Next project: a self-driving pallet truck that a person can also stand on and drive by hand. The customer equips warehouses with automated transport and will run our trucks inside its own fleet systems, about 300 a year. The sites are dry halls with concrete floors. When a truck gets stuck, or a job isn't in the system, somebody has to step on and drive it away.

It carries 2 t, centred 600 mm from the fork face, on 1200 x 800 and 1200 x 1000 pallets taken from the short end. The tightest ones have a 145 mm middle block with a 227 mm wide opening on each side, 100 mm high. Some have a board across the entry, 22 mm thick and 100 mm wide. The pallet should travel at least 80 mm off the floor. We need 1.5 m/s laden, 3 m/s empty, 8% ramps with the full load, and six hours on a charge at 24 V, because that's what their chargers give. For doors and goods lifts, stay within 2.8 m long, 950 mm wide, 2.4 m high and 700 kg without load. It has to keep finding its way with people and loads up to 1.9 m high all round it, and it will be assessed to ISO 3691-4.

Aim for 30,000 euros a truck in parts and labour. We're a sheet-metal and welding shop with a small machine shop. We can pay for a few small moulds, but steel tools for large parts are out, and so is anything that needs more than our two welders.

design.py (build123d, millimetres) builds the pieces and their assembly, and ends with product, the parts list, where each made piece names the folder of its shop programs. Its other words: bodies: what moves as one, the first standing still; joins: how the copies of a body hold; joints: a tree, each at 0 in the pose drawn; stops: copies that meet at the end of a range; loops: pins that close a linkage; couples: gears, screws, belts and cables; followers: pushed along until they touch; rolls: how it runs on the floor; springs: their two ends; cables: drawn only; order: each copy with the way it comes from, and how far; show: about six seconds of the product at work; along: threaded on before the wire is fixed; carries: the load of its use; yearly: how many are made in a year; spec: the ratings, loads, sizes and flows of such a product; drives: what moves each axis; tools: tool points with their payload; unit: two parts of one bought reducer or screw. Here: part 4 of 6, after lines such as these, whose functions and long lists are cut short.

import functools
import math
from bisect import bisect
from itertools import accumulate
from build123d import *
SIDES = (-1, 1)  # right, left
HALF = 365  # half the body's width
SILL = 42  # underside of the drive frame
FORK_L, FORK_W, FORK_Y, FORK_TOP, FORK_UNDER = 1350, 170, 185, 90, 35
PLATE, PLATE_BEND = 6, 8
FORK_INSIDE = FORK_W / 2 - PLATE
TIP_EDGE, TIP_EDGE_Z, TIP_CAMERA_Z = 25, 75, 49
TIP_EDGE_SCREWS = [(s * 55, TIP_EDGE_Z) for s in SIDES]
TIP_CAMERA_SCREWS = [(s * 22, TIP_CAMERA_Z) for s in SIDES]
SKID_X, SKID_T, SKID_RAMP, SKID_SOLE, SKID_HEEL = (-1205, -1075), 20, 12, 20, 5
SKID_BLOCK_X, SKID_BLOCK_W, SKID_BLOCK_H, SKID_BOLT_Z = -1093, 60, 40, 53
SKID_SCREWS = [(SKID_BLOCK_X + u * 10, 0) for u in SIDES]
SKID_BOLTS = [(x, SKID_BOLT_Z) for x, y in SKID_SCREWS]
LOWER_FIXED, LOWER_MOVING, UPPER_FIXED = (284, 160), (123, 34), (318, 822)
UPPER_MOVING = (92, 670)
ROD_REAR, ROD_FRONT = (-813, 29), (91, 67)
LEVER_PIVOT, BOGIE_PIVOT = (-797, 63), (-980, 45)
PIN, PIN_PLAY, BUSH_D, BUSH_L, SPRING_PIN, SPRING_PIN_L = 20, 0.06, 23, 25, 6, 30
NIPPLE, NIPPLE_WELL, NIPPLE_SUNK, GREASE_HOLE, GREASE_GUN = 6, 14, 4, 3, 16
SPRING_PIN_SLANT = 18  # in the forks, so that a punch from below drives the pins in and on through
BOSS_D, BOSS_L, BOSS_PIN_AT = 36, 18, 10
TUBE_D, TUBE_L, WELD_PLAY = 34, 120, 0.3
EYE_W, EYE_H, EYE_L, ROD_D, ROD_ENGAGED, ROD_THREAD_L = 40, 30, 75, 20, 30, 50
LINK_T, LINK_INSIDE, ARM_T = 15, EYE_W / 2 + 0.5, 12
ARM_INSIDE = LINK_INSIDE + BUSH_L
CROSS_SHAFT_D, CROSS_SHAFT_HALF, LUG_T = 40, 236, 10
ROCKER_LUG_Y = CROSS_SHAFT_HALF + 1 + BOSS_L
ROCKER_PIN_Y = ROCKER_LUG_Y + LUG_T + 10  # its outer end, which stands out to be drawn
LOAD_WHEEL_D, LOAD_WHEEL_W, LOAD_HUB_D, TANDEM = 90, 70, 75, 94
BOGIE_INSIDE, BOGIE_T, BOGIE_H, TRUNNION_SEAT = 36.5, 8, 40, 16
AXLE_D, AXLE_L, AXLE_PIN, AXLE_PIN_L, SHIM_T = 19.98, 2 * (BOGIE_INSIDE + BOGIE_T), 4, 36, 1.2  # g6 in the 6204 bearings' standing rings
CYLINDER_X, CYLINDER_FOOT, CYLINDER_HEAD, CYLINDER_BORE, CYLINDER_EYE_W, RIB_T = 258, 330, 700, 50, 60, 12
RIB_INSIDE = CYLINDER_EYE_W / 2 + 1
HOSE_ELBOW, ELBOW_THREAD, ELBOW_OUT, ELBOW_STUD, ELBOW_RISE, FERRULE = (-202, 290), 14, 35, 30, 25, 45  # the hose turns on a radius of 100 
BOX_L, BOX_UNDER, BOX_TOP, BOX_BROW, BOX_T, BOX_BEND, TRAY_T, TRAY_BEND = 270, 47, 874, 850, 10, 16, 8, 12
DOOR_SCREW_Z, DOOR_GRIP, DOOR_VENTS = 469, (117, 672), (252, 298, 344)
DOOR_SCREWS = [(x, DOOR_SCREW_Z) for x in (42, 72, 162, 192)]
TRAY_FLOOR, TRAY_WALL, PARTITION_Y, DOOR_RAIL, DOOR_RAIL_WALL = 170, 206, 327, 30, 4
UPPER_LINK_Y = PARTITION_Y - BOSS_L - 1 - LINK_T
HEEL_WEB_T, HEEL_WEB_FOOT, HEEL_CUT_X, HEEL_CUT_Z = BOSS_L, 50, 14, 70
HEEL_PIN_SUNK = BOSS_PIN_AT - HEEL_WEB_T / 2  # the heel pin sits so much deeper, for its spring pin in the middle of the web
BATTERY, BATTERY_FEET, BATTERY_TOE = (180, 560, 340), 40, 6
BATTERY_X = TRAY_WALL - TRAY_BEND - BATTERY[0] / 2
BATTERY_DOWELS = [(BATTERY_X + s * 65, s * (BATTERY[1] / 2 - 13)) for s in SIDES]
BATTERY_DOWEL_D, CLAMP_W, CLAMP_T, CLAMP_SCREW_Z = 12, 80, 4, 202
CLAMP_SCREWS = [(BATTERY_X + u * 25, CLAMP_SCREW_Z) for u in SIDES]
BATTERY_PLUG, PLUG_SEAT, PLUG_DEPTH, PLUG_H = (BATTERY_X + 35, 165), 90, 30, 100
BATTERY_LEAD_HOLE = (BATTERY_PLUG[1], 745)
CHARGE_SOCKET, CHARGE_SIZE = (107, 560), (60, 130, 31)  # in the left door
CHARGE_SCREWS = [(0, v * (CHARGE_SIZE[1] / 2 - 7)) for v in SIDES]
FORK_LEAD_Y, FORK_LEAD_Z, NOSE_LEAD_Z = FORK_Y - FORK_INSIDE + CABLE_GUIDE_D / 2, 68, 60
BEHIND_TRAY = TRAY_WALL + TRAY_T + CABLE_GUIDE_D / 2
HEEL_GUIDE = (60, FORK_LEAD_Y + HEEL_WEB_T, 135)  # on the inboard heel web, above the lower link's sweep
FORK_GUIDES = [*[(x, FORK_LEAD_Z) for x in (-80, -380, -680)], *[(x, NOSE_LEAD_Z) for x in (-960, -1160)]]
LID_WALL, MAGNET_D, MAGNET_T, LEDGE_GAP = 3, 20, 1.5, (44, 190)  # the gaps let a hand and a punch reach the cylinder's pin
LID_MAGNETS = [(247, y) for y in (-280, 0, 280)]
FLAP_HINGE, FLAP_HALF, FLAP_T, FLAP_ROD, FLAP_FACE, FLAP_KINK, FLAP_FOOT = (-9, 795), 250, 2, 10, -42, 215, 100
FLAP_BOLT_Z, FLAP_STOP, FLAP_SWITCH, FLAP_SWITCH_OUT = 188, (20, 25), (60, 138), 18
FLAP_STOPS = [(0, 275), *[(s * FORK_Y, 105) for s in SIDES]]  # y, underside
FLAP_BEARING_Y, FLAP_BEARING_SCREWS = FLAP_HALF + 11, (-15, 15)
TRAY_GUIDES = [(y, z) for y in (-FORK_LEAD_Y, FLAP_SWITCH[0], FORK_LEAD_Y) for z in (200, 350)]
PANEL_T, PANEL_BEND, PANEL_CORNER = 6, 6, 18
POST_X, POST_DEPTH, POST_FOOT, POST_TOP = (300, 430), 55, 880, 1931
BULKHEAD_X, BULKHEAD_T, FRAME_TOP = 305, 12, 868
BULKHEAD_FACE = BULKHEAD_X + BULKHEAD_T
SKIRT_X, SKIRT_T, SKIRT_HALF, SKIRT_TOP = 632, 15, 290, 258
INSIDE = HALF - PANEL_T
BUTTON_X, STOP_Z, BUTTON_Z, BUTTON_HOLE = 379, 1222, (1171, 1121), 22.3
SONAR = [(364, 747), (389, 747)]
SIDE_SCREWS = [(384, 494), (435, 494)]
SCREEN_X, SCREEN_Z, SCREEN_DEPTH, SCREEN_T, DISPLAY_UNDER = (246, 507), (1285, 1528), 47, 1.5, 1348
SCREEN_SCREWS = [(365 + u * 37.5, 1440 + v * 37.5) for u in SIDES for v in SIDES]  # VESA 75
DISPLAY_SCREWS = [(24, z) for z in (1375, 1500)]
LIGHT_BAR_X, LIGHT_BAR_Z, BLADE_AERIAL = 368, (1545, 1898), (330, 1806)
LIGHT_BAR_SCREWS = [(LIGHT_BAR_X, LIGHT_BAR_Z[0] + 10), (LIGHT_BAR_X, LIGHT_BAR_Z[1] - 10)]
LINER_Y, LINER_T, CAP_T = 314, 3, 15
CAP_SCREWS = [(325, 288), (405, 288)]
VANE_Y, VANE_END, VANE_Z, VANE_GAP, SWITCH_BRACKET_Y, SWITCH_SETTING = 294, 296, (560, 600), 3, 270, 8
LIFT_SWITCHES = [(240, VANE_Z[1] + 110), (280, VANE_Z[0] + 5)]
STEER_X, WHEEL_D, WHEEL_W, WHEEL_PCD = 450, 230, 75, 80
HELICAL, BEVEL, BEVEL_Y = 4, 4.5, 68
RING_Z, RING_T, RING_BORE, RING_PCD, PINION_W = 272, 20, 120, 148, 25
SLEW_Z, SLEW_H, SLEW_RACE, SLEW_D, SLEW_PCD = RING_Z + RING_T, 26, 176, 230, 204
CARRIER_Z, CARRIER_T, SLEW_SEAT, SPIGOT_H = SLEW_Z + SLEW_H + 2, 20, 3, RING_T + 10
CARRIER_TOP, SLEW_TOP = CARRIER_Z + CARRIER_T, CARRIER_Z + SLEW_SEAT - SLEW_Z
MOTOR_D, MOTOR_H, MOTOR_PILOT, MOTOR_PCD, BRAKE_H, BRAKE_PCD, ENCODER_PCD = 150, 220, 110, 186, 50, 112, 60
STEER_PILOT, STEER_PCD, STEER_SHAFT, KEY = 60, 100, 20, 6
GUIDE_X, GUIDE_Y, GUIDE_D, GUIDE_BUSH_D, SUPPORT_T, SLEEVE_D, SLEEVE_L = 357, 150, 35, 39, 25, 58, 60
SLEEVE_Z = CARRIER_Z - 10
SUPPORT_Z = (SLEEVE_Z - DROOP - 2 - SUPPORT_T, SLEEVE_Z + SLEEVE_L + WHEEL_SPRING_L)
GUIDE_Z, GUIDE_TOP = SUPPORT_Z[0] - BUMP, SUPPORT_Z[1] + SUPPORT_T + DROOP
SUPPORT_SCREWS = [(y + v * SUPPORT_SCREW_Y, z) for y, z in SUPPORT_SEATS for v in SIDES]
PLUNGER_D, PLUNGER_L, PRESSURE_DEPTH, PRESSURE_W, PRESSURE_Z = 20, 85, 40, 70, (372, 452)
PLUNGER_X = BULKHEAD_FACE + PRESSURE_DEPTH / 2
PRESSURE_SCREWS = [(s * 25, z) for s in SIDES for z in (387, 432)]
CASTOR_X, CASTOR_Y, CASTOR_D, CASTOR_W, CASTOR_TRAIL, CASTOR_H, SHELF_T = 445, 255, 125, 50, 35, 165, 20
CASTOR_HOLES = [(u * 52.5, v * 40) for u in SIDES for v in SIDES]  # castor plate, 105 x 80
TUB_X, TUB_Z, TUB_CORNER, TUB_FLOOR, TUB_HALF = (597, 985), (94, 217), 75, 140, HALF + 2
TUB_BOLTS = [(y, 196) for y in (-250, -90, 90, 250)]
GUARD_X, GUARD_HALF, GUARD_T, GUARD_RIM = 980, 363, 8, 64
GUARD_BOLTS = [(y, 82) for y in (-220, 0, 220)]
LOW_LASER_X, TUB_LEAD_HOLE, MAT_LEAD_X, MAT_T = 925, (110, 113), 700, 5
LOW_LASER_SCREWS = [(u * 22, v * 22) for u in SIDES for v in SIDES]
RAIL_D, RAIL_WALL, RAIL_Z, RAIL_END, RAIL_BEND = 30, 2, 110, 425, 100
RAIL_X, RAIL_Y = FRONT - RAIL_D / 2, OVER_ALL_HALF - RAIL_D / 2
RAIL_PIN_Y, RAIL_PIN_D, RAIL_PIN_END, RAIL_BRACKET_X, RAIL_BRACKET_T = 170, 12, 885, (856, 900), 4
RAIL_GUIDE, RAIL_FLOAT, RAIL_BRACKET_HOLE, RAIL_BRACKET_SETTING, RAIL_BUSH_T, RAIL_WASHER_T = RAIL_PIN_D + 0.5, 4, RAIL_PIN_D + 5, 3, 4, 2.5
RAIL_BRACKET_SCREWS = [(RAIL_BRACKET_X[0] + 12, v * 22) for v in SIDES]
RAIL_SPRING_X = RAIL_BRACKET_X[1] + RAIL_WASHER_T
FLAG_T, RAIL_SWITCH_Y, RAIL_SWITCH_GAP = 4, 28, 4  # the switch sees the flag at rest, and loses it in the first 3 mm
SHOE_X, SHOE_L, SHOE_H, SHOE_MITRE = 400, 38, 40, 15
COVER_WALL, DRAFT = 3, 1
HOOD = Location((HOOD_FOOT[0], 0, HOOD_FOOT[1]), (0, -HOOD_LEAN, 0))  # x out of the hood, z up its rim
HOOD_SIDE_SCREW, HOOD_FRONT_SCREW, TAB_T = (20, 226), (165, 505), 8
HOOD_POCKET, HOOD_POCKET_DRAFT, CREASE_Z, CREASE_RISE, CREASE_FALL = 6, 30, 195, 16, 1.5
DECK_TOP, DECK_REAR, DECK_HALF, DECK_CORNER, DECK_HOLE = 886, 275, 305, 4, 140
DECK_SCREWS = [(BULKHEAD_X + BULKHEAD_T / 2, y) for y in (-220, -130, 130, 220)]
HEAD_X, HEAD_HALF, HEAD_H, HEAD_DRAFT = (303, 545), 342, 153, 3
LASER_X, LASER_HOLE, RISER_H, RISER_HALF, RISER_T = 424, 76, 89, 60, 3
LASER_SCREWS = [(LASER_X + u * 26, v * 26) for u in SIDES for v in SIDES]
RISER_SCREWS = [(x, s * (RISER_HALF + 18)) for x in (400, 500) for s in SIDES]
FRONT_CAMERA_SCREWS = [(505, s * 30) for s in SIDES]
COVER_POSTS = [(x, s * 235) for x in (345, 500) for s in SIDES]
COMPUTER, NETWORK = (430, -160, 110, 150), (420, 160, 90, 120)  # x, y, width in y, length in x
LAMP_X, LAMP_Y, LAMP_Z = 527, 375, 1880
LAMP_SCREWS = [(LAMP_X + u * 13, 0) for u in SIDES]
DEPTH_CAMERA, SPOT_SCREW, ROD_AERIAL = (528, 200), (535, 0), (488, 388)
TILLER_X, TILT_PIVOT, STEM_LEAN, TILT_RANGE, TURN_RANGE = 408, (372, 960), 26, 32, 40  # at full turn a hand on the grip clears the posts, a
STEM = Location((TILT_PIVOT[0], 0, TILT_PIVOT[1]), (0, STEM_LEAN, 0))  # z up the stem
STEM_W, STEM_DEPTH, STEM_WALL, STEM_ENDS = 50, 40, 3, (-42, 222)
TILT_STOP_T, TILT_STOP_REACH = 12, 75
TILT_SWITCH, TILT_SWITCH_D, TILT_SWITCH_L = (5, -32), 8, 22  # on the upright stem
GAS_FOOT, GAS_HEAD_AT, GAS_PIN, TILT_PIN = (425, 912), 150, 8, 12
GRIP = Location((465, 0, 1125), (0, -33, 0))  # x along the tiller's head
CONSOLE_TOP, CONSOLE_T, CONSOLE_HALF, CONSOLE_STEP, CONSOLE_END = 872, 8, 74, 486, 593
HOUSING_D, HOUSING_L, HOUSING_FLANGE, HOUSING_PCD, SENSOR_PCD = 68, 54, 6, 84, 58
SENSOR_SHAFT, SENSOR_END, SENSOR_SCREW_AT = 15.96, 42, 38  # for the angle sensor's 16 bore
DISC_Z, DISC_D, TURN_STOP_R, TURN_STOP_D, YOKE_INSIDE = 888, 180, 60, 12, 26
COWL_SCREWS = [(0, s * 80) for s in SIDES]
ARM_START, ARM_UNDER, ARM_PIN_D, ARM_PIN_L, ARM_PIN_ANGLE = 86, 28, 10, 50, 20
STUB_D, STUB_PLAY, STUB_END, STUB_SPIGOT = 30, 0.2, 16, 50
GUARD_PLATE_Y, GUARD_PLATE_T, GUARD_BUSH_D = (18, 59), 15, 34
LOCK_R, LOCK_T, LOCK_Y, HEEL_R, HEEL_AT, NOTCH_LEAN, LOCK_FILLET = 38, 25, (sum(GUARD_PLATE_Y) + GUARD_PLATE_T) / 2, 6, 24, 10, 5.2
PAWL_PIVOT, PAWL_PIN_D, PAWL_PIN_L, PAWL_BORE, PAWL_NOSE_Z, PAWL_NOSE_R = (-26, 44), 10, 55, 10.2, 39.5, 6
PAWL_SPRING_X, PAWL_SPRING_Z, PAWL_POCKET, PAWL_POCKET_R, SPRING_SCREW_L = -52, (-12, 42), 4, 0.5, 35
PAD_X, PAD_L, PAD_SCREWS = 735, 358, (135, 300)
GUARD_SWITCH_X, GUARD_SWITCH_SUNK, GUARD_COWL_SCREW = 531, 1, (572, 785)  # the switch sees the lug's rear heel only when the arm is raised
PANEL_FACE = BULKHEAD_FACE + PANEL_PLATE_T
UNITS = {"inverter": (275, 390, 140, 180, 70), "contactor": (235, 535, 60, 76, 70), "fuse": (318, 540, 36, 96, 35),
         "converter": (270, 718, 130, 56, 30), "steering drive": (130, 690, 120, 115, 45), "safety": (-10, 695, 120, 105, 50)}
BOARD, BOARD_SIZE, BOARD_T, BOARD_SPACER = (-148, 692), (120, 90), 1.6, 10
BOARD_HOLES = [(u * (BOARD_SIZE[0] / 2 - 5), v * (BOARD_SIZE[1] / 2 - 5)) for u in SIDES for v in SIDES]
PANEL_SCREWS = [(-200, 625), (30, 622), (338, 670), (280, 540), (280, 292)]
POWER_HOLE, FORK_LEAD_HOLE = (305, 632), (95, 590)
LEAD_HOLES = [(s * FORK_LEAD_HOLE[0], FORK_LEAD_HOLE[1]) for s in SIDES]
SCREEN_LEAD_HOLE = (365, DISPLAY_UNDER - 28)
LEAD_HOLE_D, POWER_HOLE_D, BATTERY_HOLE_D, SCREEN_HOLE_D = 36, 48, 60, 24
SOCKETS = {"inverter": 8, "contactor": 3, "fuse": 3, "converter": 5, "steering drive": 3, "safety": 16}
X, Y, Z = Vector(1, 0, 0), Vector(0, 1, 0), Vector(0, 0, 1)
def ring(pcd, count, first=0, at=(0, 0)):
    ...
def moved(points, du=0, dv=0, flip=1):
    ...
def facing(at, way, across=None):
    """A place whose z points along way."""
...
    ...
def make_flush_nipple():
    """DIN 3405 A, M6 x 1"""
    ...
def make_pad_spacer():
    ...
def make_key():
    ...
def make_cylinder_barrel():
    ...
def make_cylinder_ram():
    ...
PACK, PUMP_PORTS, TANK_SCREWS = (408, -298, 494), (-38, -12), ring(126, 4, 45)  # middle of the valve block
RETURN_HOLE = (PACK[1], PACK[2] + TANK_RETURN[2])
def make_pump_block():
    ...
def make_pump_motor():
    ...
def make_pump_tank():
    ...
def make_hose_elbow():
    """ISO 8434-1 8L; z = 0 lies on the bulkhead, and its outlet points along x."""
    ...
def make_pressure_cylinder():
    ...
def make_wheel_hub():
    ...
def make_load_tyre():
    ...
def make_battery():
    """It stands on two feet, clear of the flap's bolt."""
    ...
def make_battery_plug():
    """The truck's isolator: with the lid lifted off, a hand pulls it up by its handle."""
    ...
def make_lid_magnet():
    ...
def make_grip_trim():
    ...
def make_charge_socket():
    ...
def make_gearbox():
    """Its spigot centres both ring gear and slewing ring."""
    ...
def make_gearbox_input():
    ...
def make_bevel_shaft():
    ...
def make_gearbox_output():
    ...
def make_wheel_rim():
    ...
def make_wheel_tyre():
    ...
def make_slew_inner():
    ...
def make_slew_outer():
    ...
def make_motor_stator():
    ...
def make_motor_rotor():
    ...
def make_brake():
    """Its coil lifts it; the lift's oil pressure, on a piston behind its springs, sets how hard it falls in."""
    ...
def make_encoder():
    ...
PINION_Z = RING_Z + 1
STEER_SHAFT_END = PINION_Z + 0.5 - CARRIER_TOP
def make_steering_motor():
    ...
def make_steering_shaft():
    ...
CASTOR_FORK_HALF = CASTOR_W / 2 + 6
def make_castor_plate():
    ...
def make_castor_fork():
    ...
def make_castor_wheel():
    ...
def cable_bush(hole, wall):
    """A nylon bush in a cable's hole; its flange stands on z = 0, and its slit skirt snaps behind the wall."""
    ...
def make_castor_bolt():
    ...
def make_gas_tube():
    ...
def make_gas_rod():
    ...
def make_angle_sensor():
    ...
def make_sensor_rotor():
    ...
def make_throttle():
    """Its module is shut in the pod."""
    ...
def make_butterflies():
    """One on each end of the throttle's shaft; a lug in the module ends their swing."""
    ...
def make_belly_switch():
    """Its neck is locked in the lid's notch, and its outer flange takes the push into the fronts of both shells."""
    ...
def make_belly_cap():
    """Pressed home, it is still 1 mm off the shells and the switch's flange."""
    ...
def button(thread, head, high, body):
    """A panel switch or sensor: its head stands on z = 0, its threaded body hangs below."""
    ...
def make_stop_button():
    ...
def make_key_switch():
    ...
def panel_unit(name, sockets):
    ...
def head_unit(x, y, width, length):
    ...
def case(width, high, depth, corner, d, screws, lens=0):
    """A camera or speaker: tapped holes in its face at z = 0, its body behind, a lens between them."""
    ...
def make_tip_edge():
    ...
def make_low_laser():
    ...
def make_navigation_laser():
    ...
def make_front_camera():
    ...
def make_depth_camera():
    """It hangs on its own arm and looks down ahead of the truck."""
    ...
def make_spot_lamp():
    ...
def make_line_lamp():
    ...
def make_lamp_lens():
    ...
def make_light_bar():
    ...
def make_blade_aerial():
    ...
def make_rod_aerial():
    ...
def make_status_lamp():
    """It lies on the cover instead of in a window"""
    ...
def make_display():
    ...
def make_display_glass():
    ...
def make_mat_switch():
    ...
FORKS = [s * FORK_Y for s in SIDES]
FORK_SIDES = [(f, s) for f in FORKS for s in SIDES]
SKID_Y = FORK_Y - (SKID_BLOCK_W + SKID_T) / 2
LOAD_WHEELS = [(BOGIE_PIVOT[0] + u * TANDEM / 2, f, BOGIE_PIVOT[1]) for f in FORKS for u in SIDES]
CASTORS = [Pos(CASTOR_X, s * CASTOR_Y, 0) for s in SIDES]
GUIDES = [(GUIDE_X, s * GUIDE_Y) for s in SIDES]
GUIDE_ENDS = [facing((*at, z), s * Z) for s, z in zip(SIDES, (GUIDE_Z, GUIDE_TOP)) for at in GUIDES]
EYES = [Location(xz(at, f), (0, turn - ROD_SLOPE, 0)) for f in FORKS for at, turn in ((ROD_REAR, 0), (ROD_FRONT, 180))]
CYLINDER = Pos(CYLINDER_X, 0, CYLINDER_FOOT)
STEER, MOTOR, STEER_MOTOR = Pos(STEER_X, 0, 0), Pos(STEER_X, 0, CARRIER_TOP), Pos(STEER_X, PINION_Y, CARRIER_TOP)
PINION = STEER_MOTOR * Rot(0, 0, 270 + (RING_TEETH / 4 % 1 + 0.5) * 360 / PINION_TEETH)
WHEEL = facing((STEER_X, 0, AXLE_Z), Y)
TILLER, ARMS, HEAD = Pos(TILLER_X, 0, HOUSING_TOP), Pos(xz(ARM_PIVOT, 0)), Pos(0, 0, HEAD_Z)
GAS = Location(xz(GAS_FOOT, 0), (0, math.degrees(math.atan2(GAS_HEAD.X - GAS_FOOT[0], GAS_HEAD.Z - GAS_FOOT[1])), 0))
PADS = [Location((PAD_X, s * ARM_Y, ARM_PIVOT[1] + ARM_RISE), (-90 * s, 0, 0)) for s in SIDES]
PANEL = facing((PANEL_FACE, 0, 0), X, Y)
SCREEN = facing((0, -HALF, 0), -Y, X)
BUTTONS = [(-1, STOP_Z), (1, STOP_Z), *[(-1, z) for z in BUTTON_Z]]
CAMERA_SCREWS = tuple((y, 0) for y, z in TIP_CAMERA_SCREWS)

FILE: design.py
VOICE_SCREWS = tuple((x - (SIDE_SCREWS[0][0] + SIDE_SCREWS[1][0]) / 2, 20) for x, z in SIDE_SCREWS)
SWITCH_L, WASHER_T = 45, 1.6


def across(point, y, side, toward=Z):
    """A place on a pivot's axis whose z points along side * y, and whose x points up or as given."""
    return facing(xz(point, y), side * Y, toward)


def either(side):
    """Turns a flat piece over for the right side."""
    return Rot(90 - 90 * side, 0, 0)


def on_post(x, z, side):
    return facing((x, side * HALF, z), side * Y, -side * X)


def down(x, y, z):
    return facing((x, y, z), -Z)


SLANT = X.rotate(Axis.Y, -SPRING_PIN_SLANT)
LIFT_BOSSES = [*[across(LEVER_PIVOT, f + s * FORK_INSIDE, -s, SLANT) for f, s in FORK_SIDES],
               *[across(UPPER_MOVING, s * PARTITION_Y, -s) for s in SIDES], across((CYLINDER_X, CYLINDER_HEAD), -RIB_INSIDE - RIB_T, -1)]
FRAME_BOSSES = [*[across(at, s * y, -s, toward) for at, y, toward in ((LOWER_FIXED, ROCKER_LUG_Y, Z), (UPPER_FIXED, PARTITION_Y, X)) for s in SIDES],
                across((CYLINDER_X, CYLINDER_FOOT), -RIB_INSIDE - RIB_T, -1)]
PINNED_SEATS = [*LIFT_BOSSES[1:3], *[across(LOWER_MOVING, s * (FORK_Y - FORK_INSIDE - HEEL_PIN_SUNK), s, SLANT) for s in SIDES], *LIFT_BOSSES[4:], *FRAME_BOSSES]
FORK_PINS = [across(at, s * (FORK_Y + FORK_W / 2 - sunk), -s, SLANT) for at, sunk in ((LEVER_PIVOT, 0), (LOWER_MOVING, HEEL_PIN_SUNK)) for s in SIDES]
GUARD_PLATES = [ARMS * Pos(0, s * (y + GUARD_PLATE_T / 2), 0) for s in SIDES for y in GUARD_PLATE_Y]
DETENTS = [ARMS * Pos(0, s * LOCK_Y, 0) for s in SIDES]
GUARD_SPRING_ENDS = [[detent * Pos(PAWL_SPRING_X, 0, z) for z in PAWL_SPRING_Z] for detent in DETENTS]

FLAP_BEARING_SEATS = [facing((-18, s * FLAP_BEARING_Y, FLAP_HINGE[1] + v), -X) for s in SIDES for v in FLAP_BEARING_SCREWS]
BRACKET_SEATS = [down(x, s * RAIL_PIN_Y + y, TUB_FLOOR - PLATE - RAIL_BRACKET_T) for s in SIDES for x, y in RAIL_BRACKET_SCREWS]
HOOD_SIDE_SEATS = [HOOD * flank_at(s) * across(HOOD_SIDE_SCREW, 0, s) for s in SIDES]
HOOD_FRONT_SEATS = [HOOD * crown_at(s, HOOD_POCKET) * facing((0, s * HOOD_FRONT_SCREW[0], HOOD_FRONT_SCREW[1]), X) for s in SIDES]
COVER_SEATS = [HEAD * Pos(*at, HEAD_H) for at in COVER_POSTS]
PAD_SEATS = [place * facing((x, 0, s * PAD_SEAT), s * Z) for place in PADS for s in SIDES for x in PAD_SCREWS]
GUARD_COWL_SEATS = [across(GUARD_COWL_SCREW, guard_cowl_at(s).position.Y + s * 0.08, s) for s in SIDES]
ON_WASHER, ON_SMALL_WASHER = Pos(0, 0, WASHER_T), Pos(0, 0, 1)
CHARGE = facing(xz(CHARGE_SOCKET, PARTITION_Y + PLATE), Y, -X)
CABLE_GUIDES = [*[facing((x, s * FORK_LEAD_Y, z), X) for s in SIDES for x, z in FORK_GUIDES], *[Pos(BEHIND_TRAY, *at) for at in TRAY_GUIDES],
                *[facing((HEEL_GUIDE[0], s * HEEL_GUIDE[1], HEEL_GUIDE[2]), X) for s in SIDES]]
SWITCH_NUTS = [facing((BOX_T, *FLAP_SWITCH), X), *[across(at, -SWITCH_BRACKET_Y, 1) for at in LIFT_SWITCHES], *[facing((RAIL_BRACKET_X[1], s * RAIL_PIN_Y + RAIL_SWITCH_Y, RAIL_Z), X) for s in SIDES],
               *[down(GUARD_SWITCH_X, s * LOCK_Y, GUARD_FLOOR - CONSOLE_T) for s in SIDES], *[across(at, -SWITCH_BRACKET_Y - PLATE, -1) for at in LIFT_SWITCHES]]
LIFT_SWITCH_FACE, RAIL_SWITCH_FACE = VANE_GAP - VANE_Y, RAIL_PIN_END + RAIL_SWITCH_GAP

if __name__ == "__main__":
    made = functools.cache(lambda maker: maker())
    small_washer, washer, large_washer = plain(5.3, 10, 1, 0.1), plain(6.4, 12, WASHER_T, 0.1), plain(8.4, 16, WASHER_T, 0.1)
    assembly = Compound(children=[
        Pos(0, 0, 0) * make_right_side(),  # Right side-1
        Pos(0, 0, 0) * make_left_side(),  # Left side-1
        Pos(BULKHEAD_X, 0, 0) * make_bulkhead(),  # Bulkhead-1
        Pos(SKIRT_X, 0, 0) * make_skirt(),  # Skirt-1
        *[Pos(0, 0, CASTOR_H + SHELF_T / 2) * either(s) * made(make_castor_shelf) for s in SIDES],  # Castor shelf
        *[Pos(0, s * (ROCKER_LUG_Y + LUG_T / 2), 0) * made(make_rocker_lug) for s in SIDES],  # Rocker lug
        *[Pos(0, s * (PARTITION_Y + LUG_T / 2), 0) * made(make_link_lug) for s in SIDES],  # Link lug
        *[Pos(0, s * (RIB_INSIDE + RIB_T / 2), 0) * made(make_cylinder_lug) for s in SIDES],  # Cylinder lug
        Pos(0, -SWITCH_BRACKET_Y - PLATE / 2, 0) * make_switch_bracket(),  # Switch bracket-1
        Pos(0, 0, 0) * make_console(),  # Console-1
        *[Pos(0, s * (CONSOLE_HALF + PLATE / 2), 0) * made(make_console_cheek) for s in SIDES],  # Console cheek
        *[place * made(make_guard_plate) for place in GUARD_PLATES],  # Guard plate
        *[Pos(0, 0, (FRAME_TOP + POST_FOOT) / 2) * either(s) * made(make_post_foot) for s in SIDES],  # Post foot
        *[Pos(0, s * (LINER_Y + LINER_T / 2), 0) * made(make_post_liner) for s in SIDES],  # Post liner
        *[Pos(sum(POST_X) / 2, 0, POST_TOP - CAP_T / 2) * either(s) * made(make_post_cap) for s in SIDES],  # Post cap
        *[HOOD * flank_at(s, COVER_WALL + TAB_T / 2) * Pos(xz(HOOD_SIDE_SCREW, 0)) * made(make_hood_tab) for s in SIDES],  # Hood tab
        *[HOOD * crown_at(s, HOOD_POCKET + COVER_WALL + TAB_T / 2) * Pos(0, 0, HOOD_FRONT_SCREW[1]) * either(s) * made(make_hood_stay) for s in SIDES],  # Hood stay
        *[Pos(SHOE_X, s * HALF, RAIL_Z) * either(s) * made(make_rail_shoe) for s in SIDES],  # Rail shoe

        Pos(0, 0, 0) * make_battery_box(),  # Battery box-1
        *[Pos(0, f, 0) * made(make_fork) for f in FORKS],  # Fork
        *[Pos(0, f, 0) * made(make_fork_nose) for f in FORKS],  # Fork nose
        *[Pos(-FORK_L, f, 0) * made(make_tip_plate) for f in FORKS],  # Tip plate
        Pos(0, 0, 0) * make_tray(),  # Tray-1
        *[Pos(0, s * (PARTITION_Y + PLATE / 2) - PLATE / 2, 0) * made(make_partition) for s in SIDES],  # Partition
        *[Pos(0, s * (PARTITION_Y + PLATE + DOOR_RAIL / 2), DOOR_SCREW_Z) * either(s) * made(make_door_rail) for s in SIDES],  # Door rail
        *[Pos(0, f + s * (FORK_INSIDE - HEEL_WEB_T / 2), 0) * made(make_heel_web) for f, s in FORK_SIDES],  # Heel web
        *[Pos(0, f + s * (FORK_INSIDE - PLATE / 2), 0) * made(make_wheel_cheek) for f, s in FORK_SIDES],  # Wheel cheek
        *[Pos(0, s * (RIB_INSIDE + RIB_T / 2), 0) * made(make_ram_rib) for s in SIDES],  # Ram rib
        Pos(0, -VANE_Y - PLATE / 2, 0) * make_lift_vane(),  # Lift vane-1
        *[Pos(0, *at) * made(make_flap_stop) for at in FLAP_STOPS],  # Flap stop
        *[place * made(make_cable_guide) for place in CABLE_GUIDES],  # Cable guide
        *[place * made(make_pivot_boss) for place in LIFT_BOSSES + FRAME_BOSSES],  # Pivot boss

        *[across(at, f - TUBE_L / 2, 1) * made(make_pivot_tube) for at in (LEVER_PIVOT, LOWER_MOVING) for f in FORKS],  # Pivot tube
        *[Pos(xz(LEVER_PIVOT, f + s * (ARM_INSIDE + ARM_T / 2))) * made(make_lever_arm) for f, s in FORK_SIDES],  # Lever arm
        *[Pos(xz(LEVER_PIVOT, f + s * (LINK_INSIDE + BUSH_L / 2))) * made(make_lever_lug) for f, s in FORK_SIDES],  # Lever lug
        across(LOWER_FIXED, 0, 1) * make_cross_shaft(),  # Cross shaft-1
        *[Pos(xz(LOWER_FIXED, f + s * (LINK_INSIDE + BUSH_L / 2))) * made(make_link_plate) for f, s in FORK_SIDES],  # Link plate
        *[Pos(xz(UPPER_FIXED, s * (UPPER_LINK_Y + LINK_T / 2))) * made(make_upper_link) for s in SIDES],  # Upper link
        *[eye * made(make_rear_eye) for eye in EYES[::2]],  # Rear eye
        *[eye * made(make_front_eye) for eye in EYES[1::2]],  # Front eye
        *[eye * facing((EYE_L - ROD_ENGAGED, 0, 0), X) * made(make_pull_rod) for eye in EYES[::2]],  # Pull rod
        *[eye * facing((EYE_L, 0, 0), X, Y) * nut(20, 10) for eye in EYES[::2]],  # Rear jam nut
        *[eye * facing((EYE_L, 0, 0), X, Y) * nut(20, 10) for eye in EYES[1::2]],  # Front jam nut
        *[across(at, f + s * TUBE_L / 2, -s) * plain(PIN, BUSH_D, BUSH_L) for at in (LEVER_PIVOT, LOWER_MOVING) for f, s in FORK_SIDES],  # Long bush
        *[across(LOWER_FIXED, s * CROSS_SHAFT_HALF, -s) * plain(PIN, BUSH_D, BUSH_L) for s in SIDES],  # Long bush
        *[across(at, f + s * LINK_INSIDE, s) * plain(PIN, BUSH_D, BUSH_L) for at in (ROD_REAR, ROD_FRONT) for f, s in FORK_SIDES],  # Long bush
        *[across(at, s * UPPER_LINK_Y, s) * plain(PIN, BUSH_D, LINK_T) for s in SIDES for at in (UPPER_MOVING, UPPER_FIXED)],  # Link bush
        *[across(BOGIE_PIVOT, f + s * ARM_INSIDE, s) * plain(PIN, BUSH_D, ARM_T) for f, s in FORK_SIDES],  # Arm bush
        *[place * made(make_fork_pin) for place in FORK_PINS],  # Fork pin
        *[eye * across((0, 0), -ARM_INSIDE, 1) * made(make_rod_pin) for eye in EYES],  # Rod pin
        *[place * down(0, 0, NIPPLE_SUNK) * made(make_flush_nipple) for place in FORK_PINS],  # Flush nipple
        *[across(ROD_REAR, f + s * ARM_INSIDE, s) * nipple(False) for f, s in FORK_SIDES],  # Grease nipple
        *[across(ROD_FRONT, f + s * ARM_INSIDE, s) * nipple(True) for f, s in FORK_SIDES],  # Angled nipple
        *[across(LOWER_FIXED, s * ROCKER_PIN_Y, -s) * made(make_rocker_pin) for s in SIDES],  # Rocker pin
        *[across(at, s * (UPPER_LINK_Y - 0.5), s, toward) * made(make_link_pin) for at, toward in ((UPPER_MOVING, Z), (UPPER_FIXED, X)) for s in SIDES],  # Link pin
        *[across((CYLINDER_X, z), -RIB_INSIDE - RIB_T - BOSS_L, 1) * made(make_cylinder_pin) for z in (CYLINDER_HEAD, CYLINDER_FOOT)],  # Cylinder pin
        *[seat * facing((-SPRING_PIN_L / 2, 0, BOSS_PIN_AT), X) * plain(3.6, SPRING_PIN, SPRING_PIN_L) for seat in PINNED_SEATS],  # Spring pin
        *[eye * Pos(0, 0, -SPRING_PIN_L / 2) * plain(3.6, SPRING_PIN, SPRING_PIN_L) for eye in EYES],  # Spring pin
        *[facing(xz(BOGIE_PIVOT, f + s * BOGIE_INSIDE), s * Y) * made(make_bogie_plate) for f, s in FORK_SIDES],  # Bogie plate
        *[facing(xz(BOGIE_PIVOT, f + s * BOGIE_INSIDE), s * Y) * made(make_trunnion) for f, s in FORK_SIDES],  # Trunnion
        *[facing(at, Y, Z) * Pos(0, 0, -AXLE_L / 2) * made(make_axle) for at in LOAD_WHEELS],  # Axle
        *[facing(at, Y) * made(make_wheel_hub) for at in LOAD_WHEELS],  # Wheel hub
        *[facing(at, Y) * made(make_load_tyre) for at in LOAD_WHEELS],  # Load tyre

        *[facing(at, s * Y) * Pos(0, 0, BEARING_SEAT) * plain(20, 28.6, 14) for at in LOAD_WHEELS for s in SIDES],  # Wheel bearing inner
        *[facing(at, s * Y) * Pos(0, 0, BEARING_SEAT) * plain(28.7, 47, 14) for at in LOAD_WHEELS for s in SIDES],  # Wheel bearing outer
        *[facing(at, s * Y) * Pos(0, 0, LOAD_WHEEL_W / 2) * plain(20.1, 28, SHIM_T, 0.1) for at in LOAD_WHEELS for s in SIDES],  # Axle shim
        *[Pos(at) * Pos(0, s * (AXLE_L - BOGIE_T) / 2, -AXLE_PIN_L / 2) * plain(2.4, AXLE_PIN, AXLE_PIN_L) for at in LOAD_WHEELS for s in SIDES],  # Axle pin

        *[Location((SKID_BLOCK_X, s * FORK_Y, 0), 90 + 90 * s) * made(make_skid_block) for s in SIDES],  # Skid block
        *[Pos(0, s * SKID_Y, 0) * made(make_entry_skid) for s in SIDES],  # Entry skid
        *[across(at, s * (SKID_Y - SKID_T / 2), -s) * screw("ISO4762", 6, 35) for s in SIDES for at in SKID_BOLTS],  # Skid bolt
        *[Pos(x, f, FORK_TOP) * screw("ISO10642", 6, 20) for f in FORKS for x, y in SKID_SCREWS],  # Skid screw
        *[Pos(-FORK_L, f, TIP_EDGE_Z) * made(make_tip_edge) for f in FORKS],  # Tip edge
        *[facing((PLATE - FORK_L, f + y, z), X) * screw("ISO4762", 5, 16) for f in FORKS for y, z in TIP_EDGE_SCREWS],  # Tip edge screw
        *[facing((PLATE - FORK_L, f, TIP_CAMERA_Z), -X, Y) * case(56, 22, 24, 3, 4, CAMERA_SCREWS, 13) for f in FORKS],  # Tip camera
        *[facing((-FORK_L, f + y, z), -X) * screw("ISO7380", 4, 12) for f in FORKS for y, z in TIP_CAMERA_SCREWS],  # Tip camera screw
        Pos(0, 0, 0) * make_flap(),  # Flap-1
        across(FLAP_HINGE, -FLAP_BEARING_Y - 10, 1) * make_flap_rod(),  # Flap rod-1
        *[Pos(0, s * FLAP_BEARING_Y, FLAP_HINGE[1]) * made(make_flap_bearing) for s in SIDES],  # Flap bearing
        *[seat * washer for seat in FLAP_BEARING_SEATS],  # Flap bearing washer
        *[seat * ON_WASHER * screw("ISO7380", 6, 30) for seat in FLAP_BEARING_SEATS],  # Flap bearing screw
        facing((FLAP_FACE, 0, FLAP_BOLT_Z), -X) * screw("ISO7380", 8, 65),  # Flap bolt-1
        facing((FLAP_FACE + FLAP_T, 0, FLAP_BOLT_Z), X) * nut(8, 4),  # Flap nut-1
        facing((BOX_T, 0, FLAP_BOLT_Z), X) * lock_nut(8, 6.8),  # Flap stop nut-1
        facing((0, 0, FLAP_BOLT_Z), -X) * make_flap_spring(),  # Flap spring-1
        facing((-FLAP_SWITCH_OUT, *FLAP_SWITCH), X) * plain(0, 12, SWITCH_L),  # Proximity switch-1
        Pos(BATTERY_X, 0, TRAY_FLOOR) * make_battery(),  # Battery-1
        Pos(*BATTERY_PLUG, TRAY_FLOOR + BATTERY[2] + PLUG_SEAT) * make_battery_plug(),  # Battery plug-1
        *[Pos(*at, TRAY_FLOOR - TRAY_T) * plain(0, BATTERY_DOWEL_D, 30, 1.2) for at in BATTERY_DOWELS],  # Battery dowel
        *[Location((BATTERY_X, 0, 0), 90 - 90 * s) * made(make_battery_clamp) for s in SIDES],  # Battery clamp
        *[across(at, s * (PARTITION_Y + PLATE + CLAMP_T), s) * screw("ISO4762", 6, 12) for s in SIDES for at in CLAMP_SCREWS],  # Battery screw
        CHARGE * make_charge_socket(),  # Charge socket-1
        *[CHARGE * Pos(*at, 4) * screw("ISO4762", 5, 10) for at in CHARGE_SCREWS],  # Charge socket screw
        Pos(0, 0, 0) * make_right_door(),  # Right door-1
        Pos(0, 0, 0) * make_left_door(),  # Left door-1
        *[on_post(*at, s) * screw("ISO7380", 4, 8) for s in SIDES for at in DOOR_SCREWS],  # Door screw
        *[on_post(*DOOR_GRIP, s) * made(make_grip_trim) for s in SIDES],  # Grip trim
        Pos(0, 0, 0) * make_lid(),  # Lid-1
        *[Pos(*at, BOX_TOP - LID_WALL - MAGNET_T) * made(make_lid_magnet) for at in LID_MAGNETS],  # Lid magnet

        CYLINDER * make_cylinder_barrel(),  # Cylinder barrel-1
        CYLINDER * make_cylinder_ram(),  # Cylinder ram-1
        Pos(PACK) * make_pump_block(),  # Pump block-1
        Pos(PACK) * make_pump_motor(),  # Pump motor-1
        Pos(PACK) * make_pump_tank(),  # Pump tank-1
        *[Pos(PACK) * facing((*at, s * 34), s * Z) * screw("ISO4762", 6, 16) for s in SIDES for at in TANK_SCREWS],  # Pump screw
        facing((SIDE_SCREWS[0][0] - VOICE_SCREWS[0][0], INSIDE, SIDE_SCREWS[0][1] + VOICE_SCREWS[0][1]), Y) * case(76, 60, 20, 6, 8, VOICE_SCREWS),  # Voice module-1
        *[on_post(*at, s) * screw("ISO10642", 8, 20) for s in SIDES for at in SIDE_SCREWS],  # Side screw
        *[across(at, LIFT_SWITCH_FACE, 1) * plain(0, 12, SWITCH_L) for at in LIFT_SWITCHES],  # Proximity switch
        facing((BULKHEAD_X, *HOSE_ELBOW), -X) * make_hose_elbow(),  # Hose elbow-1
        facing((BULKHEAD_FACE, *HOSE_ELBOW), X) * nut(ELBOW_THREAD, 7, 21),  # Elbow nut-1
        Pos(PLUNGER_X, 0, 0) * make_pressure_cylinder(),  # Pressure cylinder-1
        Pos(PLUNGER_X, 0, CARRIER_TOP) * plain(0, PLUNGER_D, PLUNGER_L, 1),  # Pressure plunger-1
        *[facing((BULKHEAD_FACE + PRESSURE_DEPTH, *at), X) * screw("ISO4762", 8, 50) for at in PRESSURE_SCREWS],  # Pressure cylinder screw

        *[Pos(*at, z) * made(make_rod_support) for z in SUPPORT_Z for at in GUIDES],  # Rod support
        *[facing((BULKHEAD_X, *at), -X) * screw("ISO4017", 10, 25) for at in SUPPORT_SCREWS],  # Support screw
        *[Pos(*at, z) * plain(GUIDE_D, GUIDE_BUSH_D, SUPPORT_T) for z in SUPPORT_Z for at in GUIDES],  # Guide bush
        STEER * Pos(0, 0, CARRIER_Z) * make_carrier(),  # Carrier-1
        *[Pos(*at, SLEEVE_Z) * made(make_guide_sleeve) for at in GUIDES],  # Guide sleeve
        *[Pos(*at, GUIDE_Z) * made(make_guide_rod) for at in GUIDES],  # Guide rod
        *[facing((x - 27.5, y, SLEEVE_Z + SLEEVE_PIN_AT), X) * plain(6, 10, 55) for x, y in GUIDES],  # Sleeve pin
        *[end * made(make_stop_washer) for end in GUIDE_ENDS],  # Stop washer
        *[end * Pos(0, 0, PLATE) * screw("ISO4762", 12, 35) for end in GUIDE_ENDS],  # Stop washer screw
        *[Pos(*at, SLEEVE_Z + SLEEVE_L) * made(make_wheel_spring) for at in GUIDES],  # Wheel spring
        STEER * make_gearbox(),  # Gearbox housing-1
        STEER * make_gearbox_input(),  # Gearbox input-1
        STEER * Pos(0, BEVEL_Y, 0) * make_bevel_shaft(),  # Gearbox bevel shaft-1
        WHEEL * make_gearbox_output(),  # Gearbox output-1
        WHEEL * make_wheel_rim(),  # Drive rim-1
        WHEEL * make_wheel_tyre(),  # Drive tyre-1
        *[WHEEL * down(*at, 8) * screw("ISO4017", 12, 25) for at in ring(WHEEL_PCD, 5)],  # Wheel bolt
        STEER * Pos(0, 0, RING_Z) * make_ring_gear(),  # Ring gear-1
        STEER * Pos(0, 0, SLEW_Z) * make_slew_inner(),  # Slewing ring inner-1
        STEER * Pos(0, 0, SLEW_Z) * make_slew_outer(),  # Slewing ring outer-1
        *[STEER * Pos(*at, SLEW_Z + SLEW_H - 9) * screw("ISO4762", 8, 50) for at in ring(RING_PCD, 8, 22.5)],  # Ring gear screw
        *[MOTOR * Pos(*at) * screw("ISO4762", 10, 40) for at in ring(SLEW_PCD, 8, 22.5)],  # Slewing ring screw
        MOTOR * make_motor_stator(),  # Traction stator-1
        MOTOR * make_motor_rotor(),  # Traction rotor-1
        *[MOTOR * Pos(*at, 12) * screw("ISO4762", 8, 25) for at in ring(MOTOR_PCD, 4, 45)],  # Motor screw
        MOTOR * Pos(0, 0, MOTOR_H) * make_brake(),  # Brake-1
        *[MOTOR * Pos(*at, MOTOR_H + BRAKE_H) * screw("ISO4762", 6, 60) for at in ring(BRAKE_PCD, 3)],  # Brake screw
        MOTOR * Pos(0, 0, MOTOR_H + BRAKE_H) * make_encoder(),  # Encoder-1
        *[MOTOR * Pos(*at, MOTOR_H + BRAKE_H + 3) * screw("ISO4762", 3, 10) for at in ring(ENCODER_PCD, 2, 90)],  # Encoder screw
        STEER_MOTOR * make_steering_motor(),  # Steering motor-1
        PINION * make_steering_shaft(),  # Steering shaft-1
        PINION * Pos(STEER_SHAFT / 2 - 3.5, 0, STEER_SHAFT_END + 2) * make_key(),  # Key-1
        PINION * Pos(0, 0, PINION_Z - CARRIER_TOP) * make_steering_pinion(),  # Steering pinion-1
        PINION * Pos(0, 0, PINION_Z - CARRIER_TOP) * make_pinion_washer(),  # Pinion washer-1
        PINION * down(0, 0, PINION_Z - CARRIER_TOP - 3) * screw("ISO4762", 6, 16),  # Pinion screw-1
        *[STEER_MOTOR * Pos(*at, 10) * screw("ISO4762", 6, 25) for at in STEER_SCREWS],  # Steering motor screw

        *[place * made(make_castor_plate) for place in CASTORS],  # Castor plate
        *[place * made(make_castor_fork) for place in CASTORS],  # Castor fork
        *[place * facing((CASTOR_TRAIL, 0, CASTOR_D / 2), Y) * made(make_castor_wheel) for place in CASTORS],  # Castor wheel
        *[place * facing((CASTOR_TRAIL, -CASTOR_FORK_HALF, CASTOR_D / 2), -Y) * made(make_castor_bolt) for place in CASTORS],  # Castor axle
        *[place * facing((CASTOR_TRAIL, CASTOR_FORK_HALF, CASTOR_D / 2), Y) * lock_nut(12, 10.8) for place in CASTORS],  # Castor nut
        *[place * down(*at, CASTOR_H - 7) * screw("ISO4762", 10, 25) for place in CASTORS for at in CASTOR_HOLES],  # Castor screw

        Pos(0, 0, 0) * make_tub_wall(),  # Tub wall-1
        Pos(0, 0, 0) * make_tub_floor(),  # Tub floor-1
        *[facing((SKIRT_X + PLATE, *at), X) * screw("ISO4017", 10, 20) for at in TUB_BOLTS],  # Tub bolt
        Pos(0, 0, TUB_FLOOR) * make_mat_switch(),  # Mat switch-1
        Pos(0, 0, TUB_FLOOR + 4) * make_mat(),  # Mat-1
        Pos(0, 0, 0) * make_laser_guard(),  # Laser guard-1
        Pos(0, 0, 0) * make_guard_rim(),  # Guard rim-1
        *[facing((SKIRT_X + GUARD_T, *at), X) * screw("ISO4762", 8, 20) for at in GUARD_BOLTS],  # Laser guard screw
        Pos(LOW_LASER_X, 0, SILL + GUARD_T) * make_low_laser(),  # Low laser-1
        *[down(LOW_LASER_X + x, y, SILL) * screw("ISO7380", 5, 16) for x, y in LOW_LASER_SCREWS],  # Low laser screw
        Pos(0, 0, RAIL_Z) * make_bumper_rail(),  # Bumper rail-1
        *[facing((RAIL_PIN_STEP, s * RAIL_PIN_Y, RAIL_Z), X) * made(make_bumper_pin) for s in SIDES],  # Bumper pin
        *[facing((RAIL_END, s * RAIL_Y, RAIL_Z), X) * made(make_rail_bush) for s in SIDES],  # Rail bush
        *[facing((SHOE_X - 33, s * RAIL_Y, RAIL_Z), X) * plain(0, RAIL_PIN_D, 80, 1) for s in SIDES],  # Rail dowel
        *[facing((x, s * RAIL_PIN_Y, RAIL_Z), -X) * plain(13, 24, RAIL_WASHER_T, 0.1) for x in (RAIL_PIN_STEP, RAIL_PIN_STEP - 6.5, RAIL_SPRING_X) for s in SIDES],  # Bumper washer
        *[facing((RAIL_PIN_STEP + RAIL_CROSS_PIN, s * RAIL_PIN_Y - 12, RAIL_Z), Y) * plain(2.4, 4, 24) for s in SIDES],  # Bumper cross pin
        *[facing((RAIL_SPRING_X, s * RAIL_PIN_Y, RAIL_Z), X) * made(make_bumper_spring) for s in SIDES],  # Bumper spring
        *[Pos(0, s * RAIL_PIN_Y, 0) * made(make_bumper_bracket) for s in SIDES],  # Bumper bracket
        *[seat * small_washer for seat in BRACKET_SEATS],  # Bumper bracket washer
        *[seat * ON_SMALL_WASHER * screw("ISO4762", 5, 10) for seat in BRACKET_SEATS],  # Bumper bracket screw
        *[Pos(RAIL_PIN_END, s * RAIL_PIN_Y, RAIL_Z) * made(make_bumper_flag) for s in SIDES],  # Bumper flag
        *[facing((RAIL_PIN_END - FLAG_T, s * RAIL_PIN_Y, RAIL_Z), -X) * screw("ISO4762", 6, 12) for s in SIDES],  # Flag screw
        *[facing((RAIL_SWITCH_FACE, s * RAIL_PIN_Y + RAIL_SWITCH_Y, RAIL_Z), X) * plain(0, 12, SWITCH_L) for s in SIDES],  # Proximity switch

        TILLER * make_tiller_housing(),  # Tiller housing-1
        *[TILLER * Pos(*at) * screw("ISO4762", 6, 16) for at in ring(HOUSING_PCD, 4, 45)],  # Housing screw
        *[TILLER * Pos(0, 0, z) * plain(25, 32, 12) for z in (-12, -HOUSING_L)],  # Tiller bearing inner
        *[TILLER * Pos(0, 0, z) * plain(32.1, 47, 12) for z in (-12, -HOUSING_L)],  # Tiller bearing outer
        TILLER * Pos(0, 0, -12 - BEARING_SPACER_L) * make_bearing_spacer(),  # Bearing spacer-1
        TILLER * make_tiller_spindle(),  # Tiller spindle-1
        TILLER * down(0, 0, -HOUSING_L) * nut(20, 10),  # Spindle nut-1
        TILLER * Pos(0, 0, -HOUSING_L) * make_angle_sensor(),  # Angle sensor-1
        TILLER * Pos(0, 0, -HOUSING_L - SENSOR_END) * make_sensor_rotor(),  # Angle sensor rotor-1
        TILLER * facing((SENSOR_SHAFT / 2 + 4, 0, -HOUSING_L - SENSOR_SCREW_AT), X) * screw("ISO4026", 3, 4),  # Sensor set screw-1
        *[TILLER * down(*at, -HOUSING_L - 4) * screw("ISO4762", 4, 12) for at in ring(SENSOR_PCD, 2, 90)],  # Angle sensor screw
        Pos(TILLER_X, 0, DISC_Z) * make_tiller_disc(),  # Tiller disc-1
        *[Pos(0, s * (YOKE_INSIDE + PLATE / 2), 0) * made(make_tiller_cheek) for s in SIDES],  # Tiller cheek
        *[Pos(*at, CONSOLE_TOP - CONSOLE_T) * made(make_turn_stop) for at in TURN_STOPS],  # Turn stop
        Pos(TILLER_X + TURN_STOP_R, 0, DISC_Z + PLATE - TURN_STOP_L) * make_turn_stop(),  # Turn stop-3
        STEM * make_tiller_stem(),  # Tiller stem-1
        STEM * across((0, 0), -STEM_W / 2 - 0.5, 1) * plain(12.05, 16, STEM_W + 1),  # Stem bush-1
        across(TILT_PIVOT, -35, 1) * plain(0, TILT_PIN, 70, 1),  # Tilt pin-1
        *[Pos(0, s * (YOKE_INSIDE - TILT_STOP_T / 2), 0) * made(make_tilt_stop) for s in SIDES],  # Tilt stop
        across(on_stem(*TILT_SWITCH), YOKE_INSIDE, 1) * plain(0, TILT_SWITCH_D, TILT_SWITCH_L),  # Tilt switch-1
        across(on_stem(*TILT_SWITCH), YOKE_INSIDE + PLATE, 1) * nut(TILT_SWITCH_D, 4),  # Tilt switch nut-1
        across(GAS_FOOT, -35, 1) * plain(0, GAS_PIN, 70, 0.8),  # Gas foot pin-1
        across((GAS_HEAD.X, GAS_HEAD.Z), -STEM_W / 2, 1) * plain(0, GAS_PIN, STEM_W, 0.8),  # Gas head pin-1
        GAS * make_gas_tube(),  # Gas spring tube-1
        GAS * make_gas_rod(),  # Gas spring rod-1
        Pos(TILLER_X, 0, DISC_Z) * make_tiller_cowl(),  # Tiller cowl-1
        *[Pos(TILLER_X + x, y, DISC_Z + PLATE + 4) * screw("ISO4762", 5, 10) for x, y in COWL_SCREWS],  # Tiller cowl screw
        GRIP * make_tiller_head(),  # Tiller head-1
        GRIP * make_tiller_lid(),  # Tiller lid-1
        *[GRIP * down(x, y, z - 4) * screw("TAPPING", 4.2, 19) for x, y, z in POD_SCREWS],  # Pod screw
        *[GRIP * Pos(0, 0, POD_PART) * either(s) * made(make_handle) for s in SIDES],  # Handle
        GRIP * Pos(xz(THROTTLE, 0)) * make_throttle(),  # Throttle-1
        GRIP * Pos(xz(THROTTLE, 0)) * make_butterflies(),  # Butterflies-1
        GRIP * make_belly_switch(),  # Belly switch-1
        GRIP * make_belly_cap(),  # Belly cap-1
        GRIP * down(KEY_SWITCH, 0, KEY_SWITCH_Z) * make_key_switch(),  # Key switch-1
        GRIP * Pos(KEY_SWITCH, 0, KEY_SWITCH_Z + COVER_WALL) * nut(19, 3, 22),  # Key switch nut-1
        *[GRIP * Pos(*at, LIFT_BUTTON_Z) * button(16, 20, 3, 22) for at in LIFT_BUTTONS],  # Lift button
        *[GRIP * down(*at, LIFT_BUTTON_Z - COVER_WALL) * nut(16, 3, 19) for at in LIFT_BUTTONS],  # Lift button nut

        ARMS * make_right_arm(),  # Right arm-1
        ARMS * make_left_arm(),  # Left arm-1
        *[ARMS * ARM_PIN * facing((0, 0, 0), s * Y) * made(make_arm_stub) for s in SIDES],  # Arm stub
        *[place * across((0, 0), -GUARD_PLATE_T / 2, 1) * plain(STUB_D, GUARD_BUSH_D, GUARD_PLATE_T) for place in GUARD_PLATES],  # Guard bush
        *[detent * made(make_lock_lug) for detent in DETENTS],  # Lock lug
        *[detent * made(make_lock_pawl) for detent in DETENTS],  # Lock pawl
        *[detent * across(PAWL_PIVOT, -PAWL_PIN_L / 2, 1) * plain(0, PAWL_PIN_D, PAWL_PIN_L, 1) for detent in DETENTS],  # Lock dowel
        *[seat * made(make_guard_spring) for seat, pocket in GUARD_SPRING_ENDS],  # Guard spring
        *[seat * made(make_spring_seat) for seat, pocket in GUARD_SPRING_ENDS],  # Spring seat
        *[detent * down(PAWL_SPRING_X, 0, -ARM_UNDER - CONSOLE_T) * screw("ISO4762", 8, SPRING_SCREW_L) for detent in DETENTS],  # Spring screw
        *[ARMS * ARM_PIN * facing((-ARM_PIN_L / 2, s * LOCK_Y, 0), X) * plain(6, ARM_PIN_D, ARM_PIN_L) for s in SIDES],  # Arm pin
        *[place * made(make_guard_pad) for place in PADS],  # Guard pad
        *[place * Pos(x, 0, 0) * made(make_pad_spacer) for place in PADS for x in PAD_SCREWS],  # Pad spacer
        *[seat * washer for seat in PAD_SEATS],  # Pad washer
        *[seat * ON_WASHER * screw("ISO7380", 6, 12) for seat in PAD_SEATS],  # Pad screw
        *[down(GUARD_SWITCH_X, s * LOCK_Y, GUARD_FLOOR - GUARD_SWITCH_SUNK) * plain(0, 12, SWITCH_L) for s in SIDES],  # Proximity switch
        Pos(0, 0, 0) * make_guard_cowl(),  # Guard cowl-1
        *[seat * small_washer for seat in GUARD_COWL_SEATS],  # Guard cowl washer
        *[seat * ON_SMALL_WASHER * screw("ISO7380", 5, 10) for seat in GUARD_COWL_SEATS],  # Guard cowl screw
        HOOD * make_hood(),  # Hood-1
        *[seat * large_washer for seat in HOOD_SIDE_SEATS],  # Hood side washer
        *[seat * ON_WASHER * screw("ISO7380", 8, 14) for seat in HOOD_SIDE_SEATS],  # Hood side screw
        *[seat * washer for seat in HOOD_FRONT_SEATS],  # Hood front washer
        *[seat * ON_WASHER * screw("ISO7380", 6, 12) for seat in HOOD_FRONT_SEATS],  # Hood front screw
        HOOD * make_deck(),  # Deck-1
        *[Pos(*at, DECK_TOP) * screw("ISO7380", 4, 12) for at in DECK_SCREWS],  # Deck screw

        Pos(BULKHEAD_FACE, 0, 0) * make_panel(),  # Panel-1
        *[PANEL * Pos(*at) * screw("ISO7380", 6, 16) for at in PANEL_SCREWS],  # Panel screw

        PANEL * Pos(UNITS["inverter"][:2]) * panel_unit("inverter", SOCKETS["inverter"]),  # Traction inverter-1
        PANEL * Pos(UNITS["contactor"][:2]) * panel_unit("contactor", SOCKETS["contactor"]),  # Main contactor-1
        PANEL * Pos(UNITS["fuse"][:2]) * panel_unit("fuse", SOCKETS["fuse"]),  # Main fuse-1
        PANEL * Pos(UNITS["converter"][:2]) * panel_unit("converter", SOCKETS["converter"]),  # Converter-1
        PANEL * Pos(UNITS["steering drive"][:2]) * panel_unit("steering drive", SOCKETS["steering drive"]),  # Steering drive-1
        PANEL * Pos(UNITS["safety"][:2]) * panel_unit("safety", SOCKETS["safety"]),  # Safety controller-1
        *[PANEL * Pos(*at, 4) * screw("ISO4762", 5, 10) for name in UNITS for at in panel_holes(name)],  # Unit screw
        *[PANEL * Pos(*at) * spacer(3, 5.5, BOARD_SPACER) for at in moved(BOARD_HOLES, *BOARD)],  # Board spacer
        PANEL * Pos(*BOARD, BOARD_SPACER) * make_relay_board(),  # Relay board-1
        *[PANEL * Pos(*at, BOARD_SPACER + BOARD_T) * screw("ISO4762", 3, 6) for at in moved(BOARD_HOLES, *BOARD)],  # Board screw

        *[on_post(BUTTON_X, z, s) * made(make_stop_button) for s, z in BUTTONS[:2]],  # Stop button
        *[on_post(BUTTON_X, z, s) * button(22, 27, 5, 38) for s, z in BUTTONS[2:]],  # Push button
        *[across((BUTTON_X, z), s * INSIDE, -s) * nut(22, 5, 27) for s, z in BUTTONS],  # Button nut
        *[on_post(*at, s) * button(18, 21, 2, 35) for s in SIDES for at in SONAR],  # Ultrasonic sensor
        *[on_post(LIGHT_BAR_X, 0, s) * made(make_light_bar) for s in SIDES],  # Light bar
        *[on_post(*at, s) * Pos(0, 0, 4) * screw("ISO7380", 4, 10) for s in SIDES for at in LIGHT_BAR_SCREWS],  # Light bar screw
        on_post(*BLADE_AERIAL, -1) * make_blade_aerial(),  # Blade aerial-1
        SCREEN * make_screen_case(),  # Screen case-1
        SCREEN * make_screen_apron(),  # Screen apron-1
        *[SCREEN * Pos(*at, SCREEN_T) * screw("ISO7380", 5, 8) for at in SCREEN_SCREWS],  # Screen screw
        SCREEN * make_display(),  # Display-1
        SCREEN * make_display_glass(),  # Display glass-1
        *[SCREEN * facing((x, z, out), u * X) * screw("ISO7380", 4, 8) for u, x in zip(SIDES, SCREEN_X) for out, z in DISPLAY_SCREWS],  # Display screw

        Pos(0, 0, POST_TOP) * make_head_plate(),  # Head plate-1
        *[HEAD * Pos(x, s * y) * screw("ISO4762", 12, 35) for s in SIDES for x, y in CAP_SCREWS],  # Head plate screw
        HEAD * make_laser_riser(),  # Laser riser-1
        *[HEAD * Pos(*at, RISER_T) * screw("ISO4762", 6, 16) for at in RISER_SCREWS],  # Riser screw
        HEAD * Pos(LASER_X, 0, RISER_H) * make_navigation_laser(),  # Navigation laser-1
        *[HEAD * down(*at, RISER_H - RISER_T) * screw("ISO4762", 5, 10) for at in LASER_SCREWS],  # Laser screw
        HEAD * Pos(0, 0, RISER_H) * make_front_camera(),  # Front camera-1
        *[HEAD * down(*at, RISER_H - RISER_T) * screw("ISO4762", 4, 10) for at in FRONT_CAMERA_SCREWS],  # Front camera screw
        HEAD * Location(COMPUTER[:2], 90) * head_unit(*COMPUTER),  # Computer-1
        HEAD * Location(NETWORK[:2], 90) * head_unit(*NETWORK),  # Network switch-1
        *[HEAD * Pos(*at, 4) * screw("ISO4762", 4, 12) for at in unit_screws(*COMPUTER) + unit_screws(*NETWORK)],  # Computer screw
        HEAD * Pos(SPOT_SCREW) * make_spot_lamp(),  # Spot lamp-1
        down(*SPOT_SCREW, POST_TOP) * screw("ISO7380", 8, 30),  # Spot lamp screw-1
        Pos(*DEPTH_CAMERA, POST_TOP) * make_depth_camera(),  # Depth camera-1
        *[down(DEPTH_CAMERA[0], DEPTH_CAMERA[1] + s * 12, POST_TOP - 4) * screw("ISO7380", 6, 16) for s in SIDES],  # Depth camera screw
        *[Pos(0, s * LAMP_Y, POST_TOP) * made(make_lamp_bracket) for s in SIDES],  # Lamp bracket
        *[down(x, s * LAMP_Y, POST_TOP - LAMP_BRACKET_T) * screw("ISO7380", 6, 16) for s in SIDES for x, y in LAMP_SCREWS],  # Lamp bracket screw
        *[Pos(LAMP_X, s * LAMP_Y, LAMP_Z) * made(make_line_lamp) for s in SIDES],  # Line lamp
        *[Pos(LAMP_X, s * LAMP_Y, LAMP_Z) * made(make_lamp_lens) for s in SIDES],  # Line lamp lens
        *[across((LAMP_X, LAMP_Z + 6), s * LAMP_Y + u * (LAMP_HALF + LAMP_BRACKET_T), u) * screw("ISO7380", 5, 10) for s in SIDES for u in SIDES],  # Lamp screw
        HEAD * Pos(ROD_AERIAL) * make_rod_aerial(),  # Rod aerial-1
        *[HEAD * Pos(*at) * spacer(6, 10, HEAD_H - COVER_WALL) for at in COVER_POSTS],  # Cover post
        HEAD * make_head_cover(),  # Head cover-1
        *[HEAD * status_at(s) * made(make_status_lamp) for s in SIDES],  # Status lamp
        *[seat * washer for seat in COVER_SEATS],  # Head cover washer
        *[seat * ON_WASHER * screw("ISO7380", 6, 12) for seat in COVER_SEATS],  # Head cover screw

        *[place * nut(12, 6) for place in SWITCH_NUTS],  # Switch nut
        *[facing((BULKHEAD_X, *at), -X) * cable_bush(LEAD_HOLE_D, BULKHEAD_T) for at in (*LEAD_HOLES, RETURN_HOLE)],  # Lead bush
        facing((BULKHEAD_X, *POWER_HOLE), -X) * cable_bush(POWER_HOLE_D, BULKHEAD_T),  # Power lead bush-1
        facing((TRAY_WALL, *BATTERY_LEAD_HOLE), -X) * cable_bush(BATTERY_HOLE_D, TRAY_T),  # Battery lead bush-1
        SCREEN * Pos(*SCREEN_LEAD_HOLE) * cable_bush(SCREEN_HOLE_D, PANEL_T),  # Screen lead bush-1
    ])


# ---------------------------------------------------------------- cables, pipes and the hose

_ = None  # in a cable's way: this coordinate stays


def run(body, start, *moves):
    """A stretch that is tied to one body: its corners."""
    corners = [Vector(start)]
    for move in moves:
        corners.append(Vector(*(old if new is None else new for old, new in zip(corners[-1], move))))
    return body, corners


def lead(d, *runs, finish="black rubber"):
    """A cable along its runs, bent to 3.3 diameters at the corners; between two runs it hangs free."""
    through = []
    for body, corners in runs:
        ways = [(b - a).normalized() for a, b in zip(corners, corners[1:])]
        points = [(corners[0], ways[0])]
        for corner, a, b in zip(corners[1:], ways, ways[1:]):
            half, r = math.radians(a.get_angle(b)) / 2, 3.3 * d
            middle = [(corner + (b - a).normalized() * r * (1 / math.cos(half) - 1), (a + b).normalized())] if half > 0.4 else []
            points += [(corner - a * r * math.tan(half), a), *middle, (corner + b * r * math.tan(half), b)]
        through += [[body, [round(v, 2) for v in at], [round(v, 4) for v in way]] for at, way in [*points, (corners[-1], ways[-1])]]
    return {"d": d, "finish": finish, "through": through}


def fixed(start, *moves):
    return run("drive frame", start, *moves)


def lifted(start, *moves):
    return run("lift frame", start, *moves)


def socket(name, k, up=0):
    y, z, width, height, depth = UNITS[name]
    return PANEL_FACE + depth, y + width * ((k + 0.5) / SOCKETS[name] - 0.5), z + up
